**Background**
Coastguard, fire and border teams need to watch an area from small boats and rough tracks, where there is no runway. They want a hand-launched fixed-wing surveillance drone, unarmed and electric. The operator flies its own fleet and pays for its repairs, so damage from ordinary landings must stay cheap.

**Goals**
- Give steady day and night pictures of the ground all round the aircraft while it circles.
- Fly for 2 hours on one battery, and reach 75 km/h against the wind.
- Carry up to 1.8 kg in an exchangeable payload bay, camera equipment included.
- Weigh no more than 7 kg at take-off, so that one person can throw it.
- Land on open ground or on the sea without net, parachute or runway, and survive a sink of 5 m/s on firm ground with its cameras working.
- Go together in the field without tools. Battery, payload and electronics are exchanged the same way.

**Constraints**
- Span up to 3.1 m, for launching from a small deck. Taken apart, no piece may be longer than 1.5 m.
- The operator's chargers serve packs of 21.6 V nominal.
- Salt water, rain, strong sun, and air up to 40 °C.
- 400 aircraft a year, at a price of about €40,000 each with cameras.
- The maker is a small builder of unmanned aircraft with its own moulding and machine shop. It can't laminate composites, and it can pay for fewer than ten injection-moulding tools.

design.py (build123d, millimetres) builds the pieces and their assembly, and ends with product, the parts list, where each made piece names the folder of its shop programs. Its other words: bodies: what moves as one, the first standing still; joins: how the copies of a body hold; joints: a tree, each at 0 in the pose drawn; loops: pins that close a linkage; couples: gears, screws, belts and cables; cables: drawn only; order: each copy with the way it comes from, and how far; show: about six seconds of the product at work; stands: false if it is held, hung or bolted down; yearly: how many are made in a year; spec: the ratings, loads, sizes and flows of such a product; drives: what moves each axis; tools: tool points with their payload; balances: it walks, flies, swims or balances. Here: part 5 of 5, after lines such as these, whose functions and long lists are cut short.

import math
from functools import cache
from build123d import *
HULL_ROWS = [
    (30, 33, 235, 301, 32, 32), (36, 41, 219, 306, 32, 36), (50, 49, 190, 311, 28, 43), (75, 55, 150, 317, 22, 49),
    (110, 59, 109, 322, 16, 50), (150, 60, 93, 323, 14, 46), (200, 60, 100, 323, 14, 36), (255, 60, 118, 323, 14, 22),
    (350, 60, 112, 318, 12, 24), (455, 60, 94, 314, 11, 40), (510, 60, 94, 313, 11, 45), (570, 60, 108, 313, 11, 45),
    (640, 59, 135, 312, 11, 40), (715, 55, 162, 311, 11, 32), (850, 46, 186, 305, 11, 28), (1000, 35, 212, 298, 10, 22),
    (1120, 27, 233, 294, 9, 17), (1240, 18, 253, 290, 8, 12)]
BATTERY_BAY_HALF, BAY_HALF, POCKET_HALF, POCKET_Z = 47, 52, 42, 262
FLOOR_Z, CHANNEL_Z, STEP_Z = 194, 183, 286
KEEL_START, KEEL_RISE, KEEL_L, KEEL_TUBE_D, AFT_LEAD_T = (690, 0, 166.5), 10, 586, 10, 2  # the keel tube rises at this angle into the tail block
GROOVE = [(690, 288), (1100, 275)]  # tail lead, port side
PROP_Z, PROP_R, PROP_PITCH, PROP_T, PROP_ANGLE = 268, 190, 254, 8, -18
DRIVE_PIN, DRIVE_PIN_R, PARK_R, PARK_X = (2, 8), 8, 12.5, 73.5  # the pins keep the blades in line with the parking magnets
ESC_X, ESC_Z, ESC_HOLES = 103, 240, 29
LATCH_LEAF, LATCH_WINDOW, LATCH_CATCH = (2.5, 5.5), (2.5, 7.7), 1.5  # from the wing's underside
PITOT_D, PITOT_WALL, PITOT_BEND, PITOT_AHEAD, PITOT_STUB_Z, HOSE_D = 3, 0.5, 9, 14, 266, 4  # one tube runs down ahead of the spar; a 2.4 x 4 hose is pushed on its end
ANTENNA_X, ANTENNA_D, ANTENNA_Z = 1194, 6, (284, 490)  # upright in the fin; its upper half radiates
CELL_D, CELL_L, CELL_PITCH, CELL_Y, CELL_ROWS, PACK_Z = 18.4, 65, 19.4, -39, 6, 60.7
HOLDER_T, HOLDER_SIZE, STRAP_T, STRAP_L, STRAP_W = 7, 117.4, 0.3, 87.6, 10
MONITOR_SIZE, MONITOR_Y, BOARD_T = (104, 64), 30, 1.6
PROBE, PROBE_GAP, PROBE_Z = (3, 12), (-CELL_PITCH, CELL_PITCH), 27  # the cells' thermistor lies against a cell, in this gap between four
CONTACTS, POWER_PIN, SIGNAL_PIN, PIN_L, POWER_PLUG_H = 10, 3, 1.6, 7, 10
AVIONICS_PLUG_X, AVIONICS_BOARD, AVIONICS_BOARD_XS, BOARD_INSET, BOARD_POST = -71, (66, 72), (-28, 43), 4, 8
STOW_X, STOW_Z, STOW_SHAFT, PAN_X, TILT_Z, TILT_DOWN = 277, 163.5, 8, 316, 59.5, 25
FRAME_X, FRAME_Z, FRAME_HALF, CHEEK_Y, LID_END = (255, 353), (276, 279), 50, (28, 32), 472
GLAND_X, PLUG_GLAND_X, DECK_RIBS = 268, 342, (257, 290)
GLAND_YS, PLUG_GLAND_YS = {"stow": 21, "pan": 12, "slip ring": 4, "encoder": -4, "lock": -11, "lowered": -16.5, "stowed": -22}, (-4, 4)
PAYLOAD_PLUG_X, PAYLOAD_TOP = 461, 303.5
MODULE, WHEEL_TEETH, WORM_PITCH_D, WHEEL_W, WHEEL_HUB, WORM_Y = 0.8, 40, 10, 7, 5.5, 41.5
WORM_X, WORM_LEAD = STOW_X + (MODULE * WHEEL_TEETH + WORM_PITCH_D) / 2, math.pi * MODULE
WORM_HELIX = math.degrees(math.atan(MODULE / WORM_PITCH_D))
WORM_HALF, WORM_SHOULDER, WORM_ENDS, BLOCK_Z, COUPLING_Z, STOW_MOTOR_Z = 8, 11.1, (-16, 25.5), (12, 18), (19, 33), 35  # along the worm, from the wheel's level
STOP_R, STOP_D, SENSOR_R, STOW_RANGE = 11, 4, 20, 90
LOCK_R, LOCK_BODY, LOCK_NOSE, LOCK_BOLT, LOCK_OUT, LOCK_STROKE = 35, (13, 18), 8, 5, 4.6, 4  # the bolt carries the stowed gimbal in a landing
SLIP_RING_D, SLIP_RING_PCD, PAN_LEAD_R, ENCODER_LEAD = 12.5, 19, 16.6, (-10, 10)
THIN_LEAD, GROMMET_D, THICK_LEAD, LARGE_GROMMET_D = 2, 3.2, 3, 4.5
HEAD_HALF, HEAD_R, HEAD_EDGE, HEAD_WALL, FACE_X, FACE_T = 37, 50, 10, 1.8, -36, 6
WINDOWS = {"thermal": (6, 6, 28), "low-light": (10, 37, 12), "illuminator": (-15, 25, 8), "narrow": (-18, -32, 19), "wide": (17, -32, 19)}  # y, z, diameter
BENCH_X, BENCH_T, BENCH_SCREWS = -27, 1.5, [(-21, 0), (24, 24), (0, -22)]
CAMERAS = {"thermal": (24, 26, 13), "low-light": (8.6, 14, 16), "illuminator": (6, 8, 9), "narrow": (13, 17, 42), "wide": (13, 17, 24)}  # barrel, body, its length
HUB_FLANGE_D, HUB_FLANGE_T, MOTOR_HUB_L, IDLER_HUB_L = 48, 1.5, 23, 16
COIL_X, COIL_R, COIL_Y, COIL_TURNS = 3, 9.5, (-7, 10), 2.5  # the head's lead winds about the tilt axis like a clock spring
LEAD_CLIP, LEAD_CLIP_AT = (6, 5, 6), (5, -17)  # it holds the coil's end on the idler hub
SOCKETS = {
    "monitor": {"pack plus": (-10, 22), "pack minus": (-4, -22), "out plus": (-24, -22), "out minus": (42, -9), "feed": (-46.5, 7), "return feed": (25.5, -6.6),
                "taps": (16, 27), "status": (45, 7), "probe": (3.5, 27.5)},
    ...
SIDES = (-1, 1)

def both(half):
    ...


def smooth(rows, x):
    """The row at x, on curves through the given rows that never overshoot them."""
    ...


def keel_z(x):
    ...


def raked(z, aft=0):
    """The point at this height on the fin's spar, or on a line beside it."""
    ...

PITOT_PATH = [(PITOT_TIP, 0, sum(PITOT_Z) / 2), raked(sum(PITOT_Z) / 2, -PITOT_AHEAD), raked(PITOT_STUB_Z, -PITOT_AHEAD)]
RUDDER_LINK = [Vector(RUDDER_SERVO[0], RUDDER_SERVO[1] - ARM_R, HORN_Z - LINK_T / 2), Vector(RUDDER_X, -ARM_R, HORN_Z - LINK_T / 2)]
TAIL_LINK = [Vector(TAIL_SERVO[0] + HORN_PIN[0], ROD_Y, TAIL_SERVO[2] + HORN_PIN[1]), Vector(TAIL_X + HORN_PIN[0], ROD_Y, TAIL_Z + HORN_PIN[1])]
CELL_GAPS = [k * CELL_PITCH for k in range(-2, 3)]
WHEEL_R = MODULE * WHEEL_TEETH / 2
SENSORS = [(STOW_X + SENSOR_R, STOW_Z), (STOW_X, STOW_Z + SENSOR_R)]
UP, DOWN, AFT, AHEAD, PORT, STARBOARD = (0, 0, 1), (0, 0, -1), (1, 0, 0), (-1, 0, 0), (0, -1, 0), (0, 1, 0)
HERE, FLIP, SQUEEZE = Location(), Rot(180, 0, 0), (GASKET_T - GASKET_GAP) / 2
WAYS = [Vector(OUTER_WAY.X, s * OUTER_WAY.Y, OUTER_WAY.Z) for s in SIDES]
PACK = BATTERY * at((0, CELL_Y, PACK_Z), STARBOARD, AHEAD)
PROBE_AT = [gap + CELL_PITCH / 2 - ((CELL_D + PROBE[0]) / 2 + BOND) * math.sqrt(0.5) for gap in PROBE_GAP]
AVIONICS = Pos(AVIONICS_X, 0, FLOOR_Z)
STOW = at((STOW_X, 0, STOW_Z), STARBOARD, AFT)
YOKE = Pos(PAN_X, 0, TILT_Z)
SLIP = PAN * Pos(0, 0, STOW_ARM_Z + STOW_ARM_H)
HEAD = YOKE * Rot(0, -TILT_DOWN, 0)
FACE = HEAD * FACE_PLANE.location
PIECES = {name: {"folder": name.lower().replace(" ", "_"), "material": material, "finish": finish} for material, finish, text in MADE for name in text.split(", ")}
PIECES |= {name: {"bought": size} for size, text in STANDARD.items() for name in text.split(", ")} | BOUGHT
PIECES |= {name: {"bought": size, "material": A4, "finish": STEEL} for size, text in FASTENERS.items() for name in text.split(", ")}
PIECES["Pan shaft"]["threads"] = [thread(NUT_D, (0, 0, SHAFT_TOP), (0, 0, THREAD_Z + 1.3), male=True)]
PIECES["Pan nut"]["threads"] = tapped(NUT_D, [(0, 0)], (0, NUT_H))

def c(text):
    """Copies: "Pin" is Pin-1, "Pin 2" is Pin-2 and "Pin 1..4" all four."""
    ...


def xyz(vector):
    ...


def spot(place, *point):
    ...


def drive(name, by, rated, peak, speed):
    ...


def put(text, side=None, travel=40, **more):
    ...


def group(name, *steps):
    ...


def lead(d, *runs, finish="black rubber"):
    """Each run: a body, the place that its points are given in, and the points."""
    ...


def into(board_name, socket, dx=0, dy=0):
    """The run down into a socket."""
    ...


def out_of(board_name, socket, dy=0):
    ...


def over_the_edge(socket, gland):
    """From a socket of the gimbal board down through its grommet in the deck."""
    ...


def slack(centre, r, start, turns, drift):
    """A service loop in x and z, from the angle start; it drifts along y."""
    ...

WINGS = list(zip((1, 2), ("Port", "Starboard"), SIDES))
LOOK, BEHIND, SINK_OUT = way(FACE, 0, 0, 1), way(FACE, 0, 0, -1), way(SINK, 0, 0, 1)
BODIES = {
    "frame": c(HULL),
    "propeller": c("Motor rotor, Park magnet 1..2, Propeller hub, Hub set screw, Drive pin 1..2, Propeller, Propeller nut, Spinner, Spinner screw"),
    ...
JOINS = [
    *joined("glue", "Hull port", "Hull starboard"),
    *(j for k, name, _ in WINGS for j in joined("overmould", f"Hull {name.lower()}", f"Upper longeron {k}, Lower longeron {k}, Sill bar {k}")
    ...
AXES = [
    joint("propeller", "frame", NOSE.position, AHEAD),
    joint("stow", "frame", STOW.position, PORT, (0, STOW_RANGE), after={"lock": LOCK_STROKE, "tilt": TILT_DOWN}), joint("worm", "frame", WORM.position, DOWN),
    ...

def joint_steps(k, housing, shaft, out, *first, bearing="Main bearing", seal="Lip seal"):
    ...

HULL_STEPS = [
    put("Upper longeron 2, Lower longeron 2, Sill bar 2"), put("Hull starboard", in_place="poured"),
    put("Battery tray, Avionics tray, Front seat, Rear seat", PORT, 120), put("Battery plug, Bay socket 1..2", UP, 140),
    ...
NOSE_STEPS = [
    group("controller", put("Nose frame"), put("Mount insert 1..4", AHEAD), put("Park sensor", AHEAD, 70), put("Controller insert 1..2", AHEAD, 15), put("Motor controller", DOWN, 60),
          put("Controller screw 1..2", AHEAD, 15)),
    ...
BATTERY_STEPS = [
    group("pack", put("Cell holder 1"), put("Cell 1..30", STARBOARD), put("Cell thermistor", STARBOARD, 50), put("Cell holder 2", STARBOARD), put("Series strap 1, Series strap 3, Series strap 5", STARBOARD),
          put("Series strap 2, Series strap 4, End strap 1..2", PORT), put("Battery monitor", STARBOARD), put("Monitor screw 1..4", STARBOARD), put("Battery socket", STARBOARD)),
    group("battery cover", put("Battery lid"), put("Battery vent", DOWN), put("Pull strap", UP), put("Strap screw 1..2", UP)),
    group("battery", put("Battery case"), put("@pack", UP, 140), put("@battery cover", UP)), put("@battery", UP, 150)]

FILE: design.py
AVIONICS_STEPS = [
    group("radio", put("Heat sink"), put("Radio", -Vector(SINK_OUT)), put("Radio screw 1..4", SINK_OUT)),
    group("avionics cover", put("Avionics lid"), put("Satellite receiver", DOWN), put("Hold pad", UP)),
    group("avionics", put("Avionics case"), put("Bay plug 2, Power board, Autopilot board", UP, 120), put("Board screw 1..8", UP, 120), put("@radio", SINK_OUT),
          put("Tail connector, Antenna connector, Pitot nipple, Vent", AFT), put("Avionics gasket", UP), put("@avionics cover", UP), put("Avionics screw 1..12", UP)),
    put("@avionics", UP, 150)]
GIMBAL_STEPS = [
    group("cameras", put("Bench"), put("Thermal camera, Low light camera, Illuminator, Narrow camera, Wide camera", BEHIND), put("Camera screw 1..6", LOOK)),
    group("face", put("Head face"), put("Thermal window, Low light window, Illuminator window, Daylight window 1..2", LOOK), put("Bench spacer 1..3", BEHIND),
          put("@cameras", BEHIND), put("Bench screw 1..3", BEHIND, 60)),
    group("tilt motor", *joint_steps(1, "Motor hub", "Trunnion 1", PORT), put("Gimbal rotor 2", STARBOARD), put("Gimbal stator 2", STARBOARD), put("Head vent", STARBOARD)),
    group("tilt encoder", *joint_steps(2, "Idler hub", "Trunnion 2", STARBOARD, put("Preload spring", STARBOARD)), put("Ring spacer", PORT), put("Encoder ring 2", PORT), put("Encoder reader 2", PORT), put("Lead seal", PORT)),
    group("pan lid", put("Stow arm"), put("Grommet 1..2", UP), put("Encoder reader", DOWN), put("Stow magnet", PORT)),
    group("pan cap", put("Pan cap"), put("Grommet 3", UP)), group("slip ring", put("Slip ring body, Slip ring rotor"), put("Rotor boot", DOWN)),
    group("pan unit", *joint_steps(1, "Pan housing", "Pan shaft", DOWN, bearing="Pan bearing", seal="Pan seal"), put("Gimbal rotor", UP), put("Gimbal stator", UP), put("@pan cap", UP),
          put("Top bearing outer, Top bearing inner", UP), put("Pan nut", UP), put("Encoder ring", UP), put("@pan lid", UP), put("Pan screw 1..4", UP),
          put("@slip ring", UP), put("Slip ring screw 1..2", UP), put("Bridge", DOWN), put("Bridge screw 1..4", DOWN)),
    group("gimbal", put("Head shell 1"), put("Counterweight", STARBOARD), put("Head shell 2", STARBOARD), put("Head insert 1..4, Head board", LOOK, 80), put("Head board screw 1..4", LOOK, 80), put("@tilt motor", PORT), put("@tilt encoder", STARBOARD),
          put("Lead clip", path=[[0, -2, 0], xyz(Vector(LOOK) * 60)]), put("Yoke arm 1", PORT), put("Trunnion screw 1..3", PORT),
          put("Yoke arm 2", STARBOARD), put("Trunnion screw 4..6", STARBOARD), put("@pan unit", UP), put("Arm screw 1..2", PORT), put("Arm screw 3..4", STARBOARD),
          put("Face gasket", LOOK), put("@face", LOOK, 70), put("Face screw 1..4", LOOK),  # the pan unit's lead is coiled and plugged in before the face shuts the head
          put("Yoke cover 1", PORT, 60), put("Cover screw 1..2", PORT), put("Yoke cover 2", STARBOARD, 60), put("Cover screw 3..4", STARBOARD)),
    group("payload cover", put("Payload lid"), put("Bay plug", DOWN)),
    group("lower block", put("Worm block 1"), put("Worm bush 1", UP)), group("upper block", put("Worm block 2"), put("Worm bush 2", DOWN)),
    group("worm set", put("Worm"), put("@lower block", DOWN), put("@upper block", UP), put("Coupling", UP), put("Worm set screw 1", STARBOARD)),
    group("worm drive", put("Cheek 2"), put("Stow bush 2", PORT), put("Worm bracket", STARBOARD), put("Bracket screw 1..2", STARBOARD),
          put("@worm set", STARBOARD), put("Block screw 1..4", PORT), put("Stow motor, Stow motor shaft", path=[[0, 0, 22], [0, 30, 0]]), put("Worm set screw 2, Clamp screw", STARBOARD)),
    group("payload", put("Cheek 1"), put("Stow bush 1", STARBOARD), put("End sensor 1..2", PORT), put("Lock solenoid, Lock bolt", PORT),
          put("Payload deck", UP), put("Grommet 4..9, Large grommet 1..3", UP), put("@worm drive", DOWN), put("Deck screw 1..4", UP),
          put("@gimbal", DOWN, 60), put("Stow shaft, Stop pin", PORT, 100), put("Cross pin 1", DOWN, 30),
          put("Worm wheel", STARBOARD, 15, lead=round(2 * math.pi * WHEEL_R / math.tan(math.radians(WORM_HELIX))), at=xyz(STOW.position)), put("Cross pin 2", DOWN, 30),
          put("Gimbal board", UP), put("Gimbal board screw 1..4", UP), put("Payload gasket", UP), put("@payload cover", UP), put("Payload screw 1..4", UP)),
    put("@payload", UP, 340)]
TAB_STEPS = [put("Tab 1..3", UP), put("Tab washer 1..3", UP), put("Tab screw 1..3", UP), put("Tab handle", in_place="opened")]
WING_STEPS = [
    *(group(f"{name} latch", put(f"Joint rib {k}"), put(f"Latch {k}", path=[[0, 0, LATCH_CATCH + 0.3], [0, -25 * s, 0]])) for k, name, s in WINGS),
    group("centre panel", put("Centre lower shell"), put("Wing vent 3", DOWN), put("Centre spar", UP), put("Centre upper shell", UP), put("Front wing bush 1..2, Rear wing bush 1..2", UP, 60),
          put("@Port latch", PORT, 60), put("@Starboard latch", STARBOARD, 60)),
    put("@centre panel", UP, 60), put("Front wing screw 1..2, Rear wing screw 1..2", UP, 60),
    *(step for k, name, s in WINGS for step in (
        group(f"{name} panel", put(f"{name} lower shell"), put(f"Wing vent {k}", DOWN), put(f"Outer spar {k}", UP), put(f"{name} upper shell", UP), put(f"Joiner {k}", -WAYS[k - 1], 160),
              put(f"Panel rib {k}", (0, -s, 0), 150), put(f"Wing pin {k}", (0, -s, 0))),
        put(f"@{name} panel", (0, s, 0), 160))),
    group("tailplane", put("Tailplane spar"), put("Tailplane", in_place="poured"), put("Tailplane block", DOWN)), put("@tailplane", UP, 30), put("Tailplane screw 1..2", UP)]

# Rails. The pack gives 21.6 V through the monitor board, on two branches that each have their own fuse, switch and return.
#   Its socket has three ways each for the motor's plus and return, and one each for the avionics feed, its return, STATUS and PRESENT. The plug links PRESENT to the feed:
#   seating the pack switches the avionics on and boots the monitor, which closes the motor's switches; lifting it opens both, and so isolates everything.
#   The charger's plug has the same link, and charges through the motor's ways. A trip of the monitor or a blown main fuse stops the motor only, and the aircraft glides on.
#   21.6 V, 42 A: two 30 A fuses > battery plug > two 4 mm2 leads > speed controller > three 2.5 mm2 phase leads > propeller motor. Its opto-isolated throttle comes by the aft lead and a thin lead of its own.
#   21.6 V, 6 A: 8 A fuse at the cells > flat aft lead (five cores of 0.75 mm2) > avionics plug > power board, which makes the four rails below and holds up the last two through a dip.
#   12 V, 5 A: payload lead > gimbal board (stow bridge 1.5 A, pan driver 1.45 A, lock 0.25 A, Hall switches, pan encoder) > slip ring, 1.8 A > head board (tilt driver 1.45 A, tilt encoder, cameras).
#     The lock's coil pulls in with 1.5 A for 0.2 s while the stow motor rests, and is then chopped down to its holding current.
#   6 V, 5 A: tail connector, two ways a pole > tail lead > tailplane servo > rudder servo, 2.5 A each at stall, on one serial bus.
#   12 V, 1 A: radio alone.
#   5 V, 1 A: autopilot board with inertial sensor, barometer and air-speed sensor; satellite receiver. Gimbal and head boards make their own 5 V for sensors and cameras.
# Leads are threaded through grommets and bores with their crimped contacts bare; the keyed housings are pushed on afterwards.
# The autopilot holds the throttle off until the operator enables it; the speed controller stops when that signal is lost.
# With the throttle off the speed controller creeps on until the parking sensor sees a magnet, and holds the blades level there.
RED, HOSE = "#b02020 plastic", "#d8d8d0 plastic"
HARNESS = [(-6, RED), (-2, "black rubber"), (2, RED), (6, "black rubber")]  # feed and payload supply, each with its return
LEAD_Z, AFT_LEAD_Y, PLUG_TOP = CHANNEL_Z + 4.5, BAY_HALF + AFT_LEAD_T / 2 + 0.1, POWER_PLUG_H - PACK_Z
MAIN_WIRE, MAIN_BEND, MONITOR_TOP = 2.8, 8.5, MONITOR_Y - CELL_Y + BOARD_T


def pack_lead(pad, way, d, colour, *points, shifts=(0,)):
    """It comes along way over the monitor board and bends down into its pad."""
    x, y = SOCKETS["monitor"][pad]
    bend = [(x, y - way * MAIN_BEND * (1 - math.cos(a)), MONITOR_TOP + MAIN_BEND * math.sin(a)) for a in map(math.radians, (90, 60, 30, 0))]
    return [lead(d, ("frame", PACK, *((px + dx, py, pz) for px, py, pz in (*points, *bend))), finish=colour) for dx in shifts]


def main_lead(pad, way, colour, *points):
    """Two wires of 2.5 mm2 side by side."""
    return pack_lead(pad, way, MAIN_WIRE, colour, *points, shifts=both(MAIN_WIRE / 2))

def camera_lead(name):
    """Its two loops let the face lie beside the head while it is plugged in."""
    (y, z, _), (across_board, up) = WINDOWS[name], SOCKETS["head"][name]
    back, way, lane = BENCH_X + BENCH_T + CAMERAS[name][2], math.copysign(1, up), -0.8 * across_board
    z += 10 * (name == "thermal")  # its socket is at its upper edge, clear of the coil
    round_its_back = [(back + 3, y + 3, z), (back + 2.5, lane - 1.5, z - 3), (back - 4, lane, z - 7)] if name == "narrow" else [(back + 3, (3 * y + lane) / 4, z)]
    loops = slack((8, lane, 1.1 * up - 2 * way * (name == "thermal")), 7.5, -90 if name == "narrow" else 90 * way, -2 if name == "narrow" else -2 * way, -0.5 * lane)
    return lead(1.2, ("tilt", HEAD, (back, y, z), *round_its_back, *loops), into("head", name))


def in_groove(x):
    (x0, z0), (x1, z1) = GROOVE
    t, (h0, h1) = (x - x0) / (x1 - x0), (smooth(HULL_ROWS, end)[1] for end in (x0, x1))
    return x, 1.7 - h0 - (h1 - h0) * t, z0 + (z1 - z0) * t


MONITOR_EDGE = MONITOR_SIZE[1] / 2


def round_the_edge(x):
    """From under the monitor board to above its upper row of sockets."""
    return (x, MONITOR_EDGE + 2.5, CELL_L + 1.8), (x, MONITOR_EDGE + 4.5, 69), (x, MONITOR_EDGE + 4, 76), (x, MONITOR_EDGE - 1, 79)


def cell_tap(k):
    """From a series strap, under the monitor board and round its edge; the far straps' leads pass between the cells."""
    pin_x, y = 2 * k - 4, CELL_GAPS[k]
    x = SOCKETS["monitor"]["taps"][0] + pin_x
    if k % 2:
        start = (CELL_PITCH, y + 4, 0), (CELL_PITCH, y, 0.8), (CELL_PITCH, y, CELL_L), (x, y + 5, CELL_L + 1.8)
    else:
        start = (x, min(y, 23) + 4, CELL_L + STRAP_T), (x, min(y, 22) + 9, CELL_L + 1.8)
    return lead(1, ("frame", PACK, *start, *round_the_edge(x)), into("monitor", "taps", pin_x), finish=HOSE)


def tilt_coil():
    """Out of the lead seal along the axis, back round it in a loose coil, and through the clip. It also lets the plug come out past the head's rim."""
    (start, end), (x, z), y = COIL_Y, LEAD_CLIP_AT, HEAD_HALF + HUB_FLANGE_T - IDLER_HUB_L - LEAD_CLIP[2] / 2
    coil = slack((COIL_X, start, 0), COIL_R, 0, COIL_TURNS, end - start)
    return ((-0.5, 7, 0), (-2, -1, 0), (-1.5, start - 1, -3), (3, start - 3, -7.5), (9.5, start - 1.5, -6.5), *coil,
            (-7, end + 3.5, -7.5), (-4, y - 1.5, z + 2.5), (x - 3, y, z), (x + 3, y, z), (x + 8, y - 3.5, z - 2), (x + 11, 9, z - 3.5))


CABLES = [
    *(lead(d, ("frame", HERE, (x, 25, LEAD_Z), (x - 7, y + 8, LEAD_Z), (140, y, LEAD_Z), (118, y, LEAD_Z), (108, y, 195), (100, y, 209), (97, y, ESC_Z - 17)), finish=colour)
      for d, x, y, colour in ((4.2, 164, 4.5, RED), (4.2, 172, 0, "black rubber"), (1.5, 180, -3.6, HOSE))),
    *(lead(3.5, ("frame", HERE, (ESC_X - 12, y, 236), (62, y, 238), (45, y, 241), (34, y, 243.2), (29.5, y, 244.2), (27.5, y, 247))) for y in (-4, 0, 4)),
    lead(1.5, ("frame", HERE, (PARK_X + 12, PARK_R, PROP_Z), (90, PARK_R, 267), (93.5, PARK_R, 263), (95, PARK_R, ESC_Z + 17))),
    lead(AFT_LEAD_T, ("frame", HERE, *((x, y, LEAD_Z + 1) for x, y in ((219, 34), (231, 38), (247, 50), (262, AFT_LEAD_Y), (350, AFT_LEAD_Y), (436, AFT_LEAD_Y), (452, 50), (468, 34), (496, 22))))),
    lead(4, ("frame", HERE, (496, 0, LEAD_Z), (476, 0, LEAD_Z), (464, 0, 196), (PAYLOAD_PLUG_X, 0, 215), (PAYLOAD_PLUG_X, 0, STEP_Z - 11))),
    # Tail lead, hose and antenna lead each have a loop, so that the avionics box lifts clear of its bay to be unplugged.
    lead(3, ("frame", HERE, (670, -24, 280), (678, -24, 280), *slack((686, -24, 277), 12, 45, -1, -8), (696, -40, 287), (699, -50, 287.7), (704, -54, 287.6), *map(in_groove, (712, 730, 900, 1060, 1088)),
             (1097, -23, 275.2), (1104, -17, 275.5), (1109, -14, 269.5))),
    lead(3, ("frame", HERE, (1116, -14, 269.5), (1117.5, -11, 276), (1120, -3, 281), (1121, 0, 287), (1121, 0, 296), (1121, 0, 318), (1121.5, -1, 333), (1126, -2, 341), (1135, -2.5, 342.5))),
    lead(HOSE_D, ("frame", HERE, (668, 10, 286), (712, 10, 286), *slack((750, 10, 266), 20, 90, -1, 5), (800, 12, 283), (900, 6, 266), (1000, 0, 251), (1028, 0, 249), (1039, 0, 252),
                  raked(PITOT_STUB_Z - 6, -PITOT_AHEAD), PITOT_PATH[-1]), finish=HOSE),
    lead(2.5, ("frame", HERE, (668, 0, 278), (712, -3, 278), *slack((750, -6, 258), 20, 90, -1, 4), (800, 0, 274), (930, 6, 236), (1000, 8, keel_z(1000) + 2),
               *((x, 8, keel_z(x) + 0.8) for x in (1035, 1070, 1110, 1150)), (1172, 7.5, 256), (1186, 3.5, 264.5), (1192.5, 0.5, 273), (ANTENNA_X, 0, ANTENNA_Z[0]))),

    *(one for s, pad, colour in zip(SIDES, ("pack minus", "pack plus"), ("black rubber", RED))
      for one in main_lead(pad, -s, colour, (0, s * 44.5, 0), (0, s * 39.3, 0.5), (0, s * 38.8, 6), (0, s * 38.8, 35), (0, s * 38.8, 66), (-1, s * 38, 73), (-3, s * 34, 77.5))),
    *(one for x, pad, colour, aside in ((-22, "out plus", RED, 0), (28, "out minus", "black rubber", 2)) for one in main_lead(pad, 1, colour, (x, PLUG_TOP, 73), (x + aside, -43, 74.5))),
    *pack_lead("feed", 1, 1.8, RED, (-31, PLUG_TOP, 73), (-32, -42, 75), (-42, -20, 79)),
    *pack_lead("return feed", 1, 1.8, "black rubber", (12, PLUG_TOP, 73), (14, -42, 75), (22, -26, 79)),
    lead(1.5, ("frame", PACK, (3, PLUG_TOP, 73), (6, -38, 76), (14, -12, 80), (28, 3, 80.5), (40, 6, 80.5)), into("monitor", "status"), finish=HOSE),
    lead(1, ("frame", PACK, (*PROBE_AT, PROBE_Z + PROBE[1]), (*PROBE_GAP, 52), (*PROBE_GAP, CELL_L - 1), (PROBE_GAP[0] + 3, PROBE_GAP[1] + 2, CELL_L + 1.8), (0, 29, CELL_L + 1.8),
             *round_the_edge(SOCKETS["monitor"]["probe"][0])), into("monitor", "probe")),
    *map(cell_tap, range(CELL_ROWS - 1)),

    *(lead(2, ("frame", AVIONICS, (AVIONICS_PLUG_X, y + 15, 15), (-69, y + 15, 25), (-61, y + 15, 29)), into("power", "bay", dy=y), finish=colour) for y, colour in HARNESS),
    lead(3, ("frame", AVIONICS, (AVIONICS_PLUG_X, -6, 15), (-70, -5, 23), (-63, -4, 27)), into("power", "signals"), finish=HOSE),
    lead(3.5, out_of("power", "autopilot"), ("frame", AVIONICS, (8, 10, 28)), into("autopilot", "power"), finish=HOSE),
    lead(2.5, ("frame", AVIONICS, (31, -33, 24.5)), into("autopilot", "radio")),
    lead(2, ("frame", AVIONICS, (50, -28.5, 62), (52, -16, 66), (60, -4, 80), (75.8, 0, 84))),
    lead(2, ("frame", AVIONICS, (62, 4, 109), (56, 8, 98), (45, 24, 70)), into("autopilot", "satellite")),
    lead(3, ("frame", AVIONICS, (75.8, -25, 86), (65, -24.5, 84), (40, -20, 72), (2, -14, 42)), into("power", "servos"), finish=RED),
    lead(1.5, ("frame", AVIONICS, (75.8, -21, 86), (65, -20.5, 84), (45, -16, 70), (20, -14, 40)), into("autopilot", "tail")),
    lead(HOSE_D, ("frame", AVIONICS, (71.9, 10, 92), (63, 10.5, 88.5), (59.5, 12, 79), (63, 12, 50)), into("autopilot", "pitot"), finish=HOSE),

    *(lead(THICK_LEAD, ("frame", HERE, (455, y, 294), (400, y, 284), (366, y, 262.5), (352, y, 259), (344, y, 262.5), (PLUG_GLAND_X, y, 270), (PLUG_GLAND_X, y, 276), (PLUG_GLAND_X, y, 284), (341, y, 293), (336, y, 298)), into("gimbal", "plug", dy=y))
      for y in PLUG_GLAND_YS),
    lead(2, *over_the_edge("stow", "stow"), ("frame", HERE, (270, 23, 260), (276, 31, 256), (286, 38, 260), (295, WORM_Y, 259), (WORM_X, WORM_Y, STOW_Z + STOW_MOTOR_Z + 54))),
    *(lead(2, *over_the_edge("sensors", end), ("frame", HERE, (272 + 2 * k, -22 - k, 254 - 5 * k), (278, -36, 240 - 6 * k), (292 - 4 * k, -44, 214), (x + 3 + 8 * k, -47, z + 8), (x + k, -46, z + 1), (x, -40, z)))
      for k, (end, (x, z)) in enumerate(zip(("lowered", "stowed"), SENSORS))),
    lead(2, *over_the_edge("lock", "lock"), ("frame", HERE, (268, -16, 248), (269, -34, 230), (274, -45, 216), (STOW_X, -46, STOW_Z + LOCK_R + LOCK_BODY[0] / 2))),
    *(lead(d, *over_the_edge(name, name), ("frame", HERE, (266, GLAND_YS[name], 240), (260.5, y, 200)), ("stow", SLIP, (-33, y, 2.5), *points)) for name, d, y, points in (
        ("slip ring", THICK_LEAD, -6, ((-20, -6, 5.5), (-9, -3, 10.5), (-2, -0.7, 8.5), (0, 0, 3))),
        ("pan", THIN_LEAD, 3, ((-22, 1, 6), *((-PAN_LEAD_R, 0, z) for z in (1.5, -9.5, -20.1)))),
        ("encoder", THIN_LEAD, 8, ((-17, 10, 6), (*ENCODER_LEAD, 1.5), (*ENCODER_LEAD, -3))))),
    lead(THICK_LEAD, ("pan", YOKE, (0, 0, 86), (0, -2, 67), (0, 1.5, 59), (0, 9, 56.7), (0, 24, 56.7), (0, 37, 56.7), (0, 43.5, 54), (0, 45.6, 47), (0, 45.6, 25), (0, 46.2, 7), (0, 44.4, 1), (0, 39, -1), (0, 25, 0), (0, 15, 0)),
         ("tilt", HEAD, *tilt_coil()), into("head", "slip ring")),
    lead(1.5, ("tilt", HEAD, (10, -15, -12), (11, -12, -15), (14, -8.5, -20)), into("head", "motor")),
    lead(1.2, ("tilt", HEAD, (10, 20.7, 6), (13, 16, 10), (17, 9, 18)), into("head", "encoder")),
    *map(camera_lead, WINDOWS)]

product = {
    "name": "Hand-launched observation aircraft",
    "yearly": 400,
    "balances": True,
    "stands": False,
    "pieces": PIECES,
    "bodies": BODIES,
    "joins": JOINS,
    "joints": AXES,
    "loops": [{"between": [f"{name} rod", name], "at": xyz(link[1]), "axis": list(axis)} for name, link, axis in (("rudder", RUDDER_LINK, UP), ("tailplane", TAIL_LINK, PORT))],
    "couples": [{"follows": "worm", "drive": "stow", "ratio": WHEEL_TEETH, "between": c("Worm, Worm wheel")}],
    "drives": [drive("propeller", "Motor stator, Motor rotor", 0.6, 1.0, 48000), drive("stow", "Stow motor, Stow motor shaft", 1.3, 2.6, 36),
               drive("lock", "Lock solenoid, Lock bolt", 2, 3, 200),
               drive("pan", "Gimbal stator 1, Gimbal rotor 1", 0.07, 0.2, 120), drive("tilt", "Gimbal stator 2, Gimbal rotor 2", 0.07, 0.2, 120),
               drive("rudder", "Servo case 1, Servo output 1", 0.8, 1.5, 350), drive("tailplane", "Servo case 2, Servo output 2", 0.8, 1.5, 350)],
    "tools": [{"on": "Payload deck-1", "at": [PAN_X, 0, FRAME_Z[0]], "payload_kg": 1.8},  # the bay's rating; the camera head carries only itself
              {"on": "Head face-1", "at": spot(FACE, 0, 0, FACE_T), "payload_kg": 0}],
    "cables": CABLES,
    "order": HULL_STEPS + NOSE_STEPS + BATTERY_STEPS + AVIONICS_STEPS + GIMBAL_STEPS + TAB_STEPS + WING_STEPS,
    "show": [{"move": {"propeller": 720, "pan": 70, "tilt": -35, "rudder": 25, "tailplane": 10}, "seconds": 1.5, "steady": True},
             {"move": {"propeller": 1440, "pan": -110, "tilt": 30, "rudder": -25, "tailplane": -12}, "seconds": 1.5, "steady": True},
             {"move": {"propeller": 1980, "pan": 0, "tilt": TILT_DOWN, "rudder": 0, "tailplane": 0, "lock": LOCK_STROKE}, "seconds": 1, "steady": True},
             {"move": {"propeller": 2160 + PROP_ANGLE, "stow": STOW_RANGE}, "seconds": 2.5},
             {"move": {"lock": 0, "tailplane": 60}, "seconds": 0.7}],
    "spec": {"size": [1400, 2800, None], "grams": 7000, "volts": 21.6, "run_hours": 2,  # take-off mass, with battery and gimbal
             "loads": [{"joint": "stow", "newton_metres": 26}, {"joint": "tailplane", "newton_metres": 1.5}]}}  # a 40 g landing on the stowed gimbal, which its lock bolt takes; the servo's stall
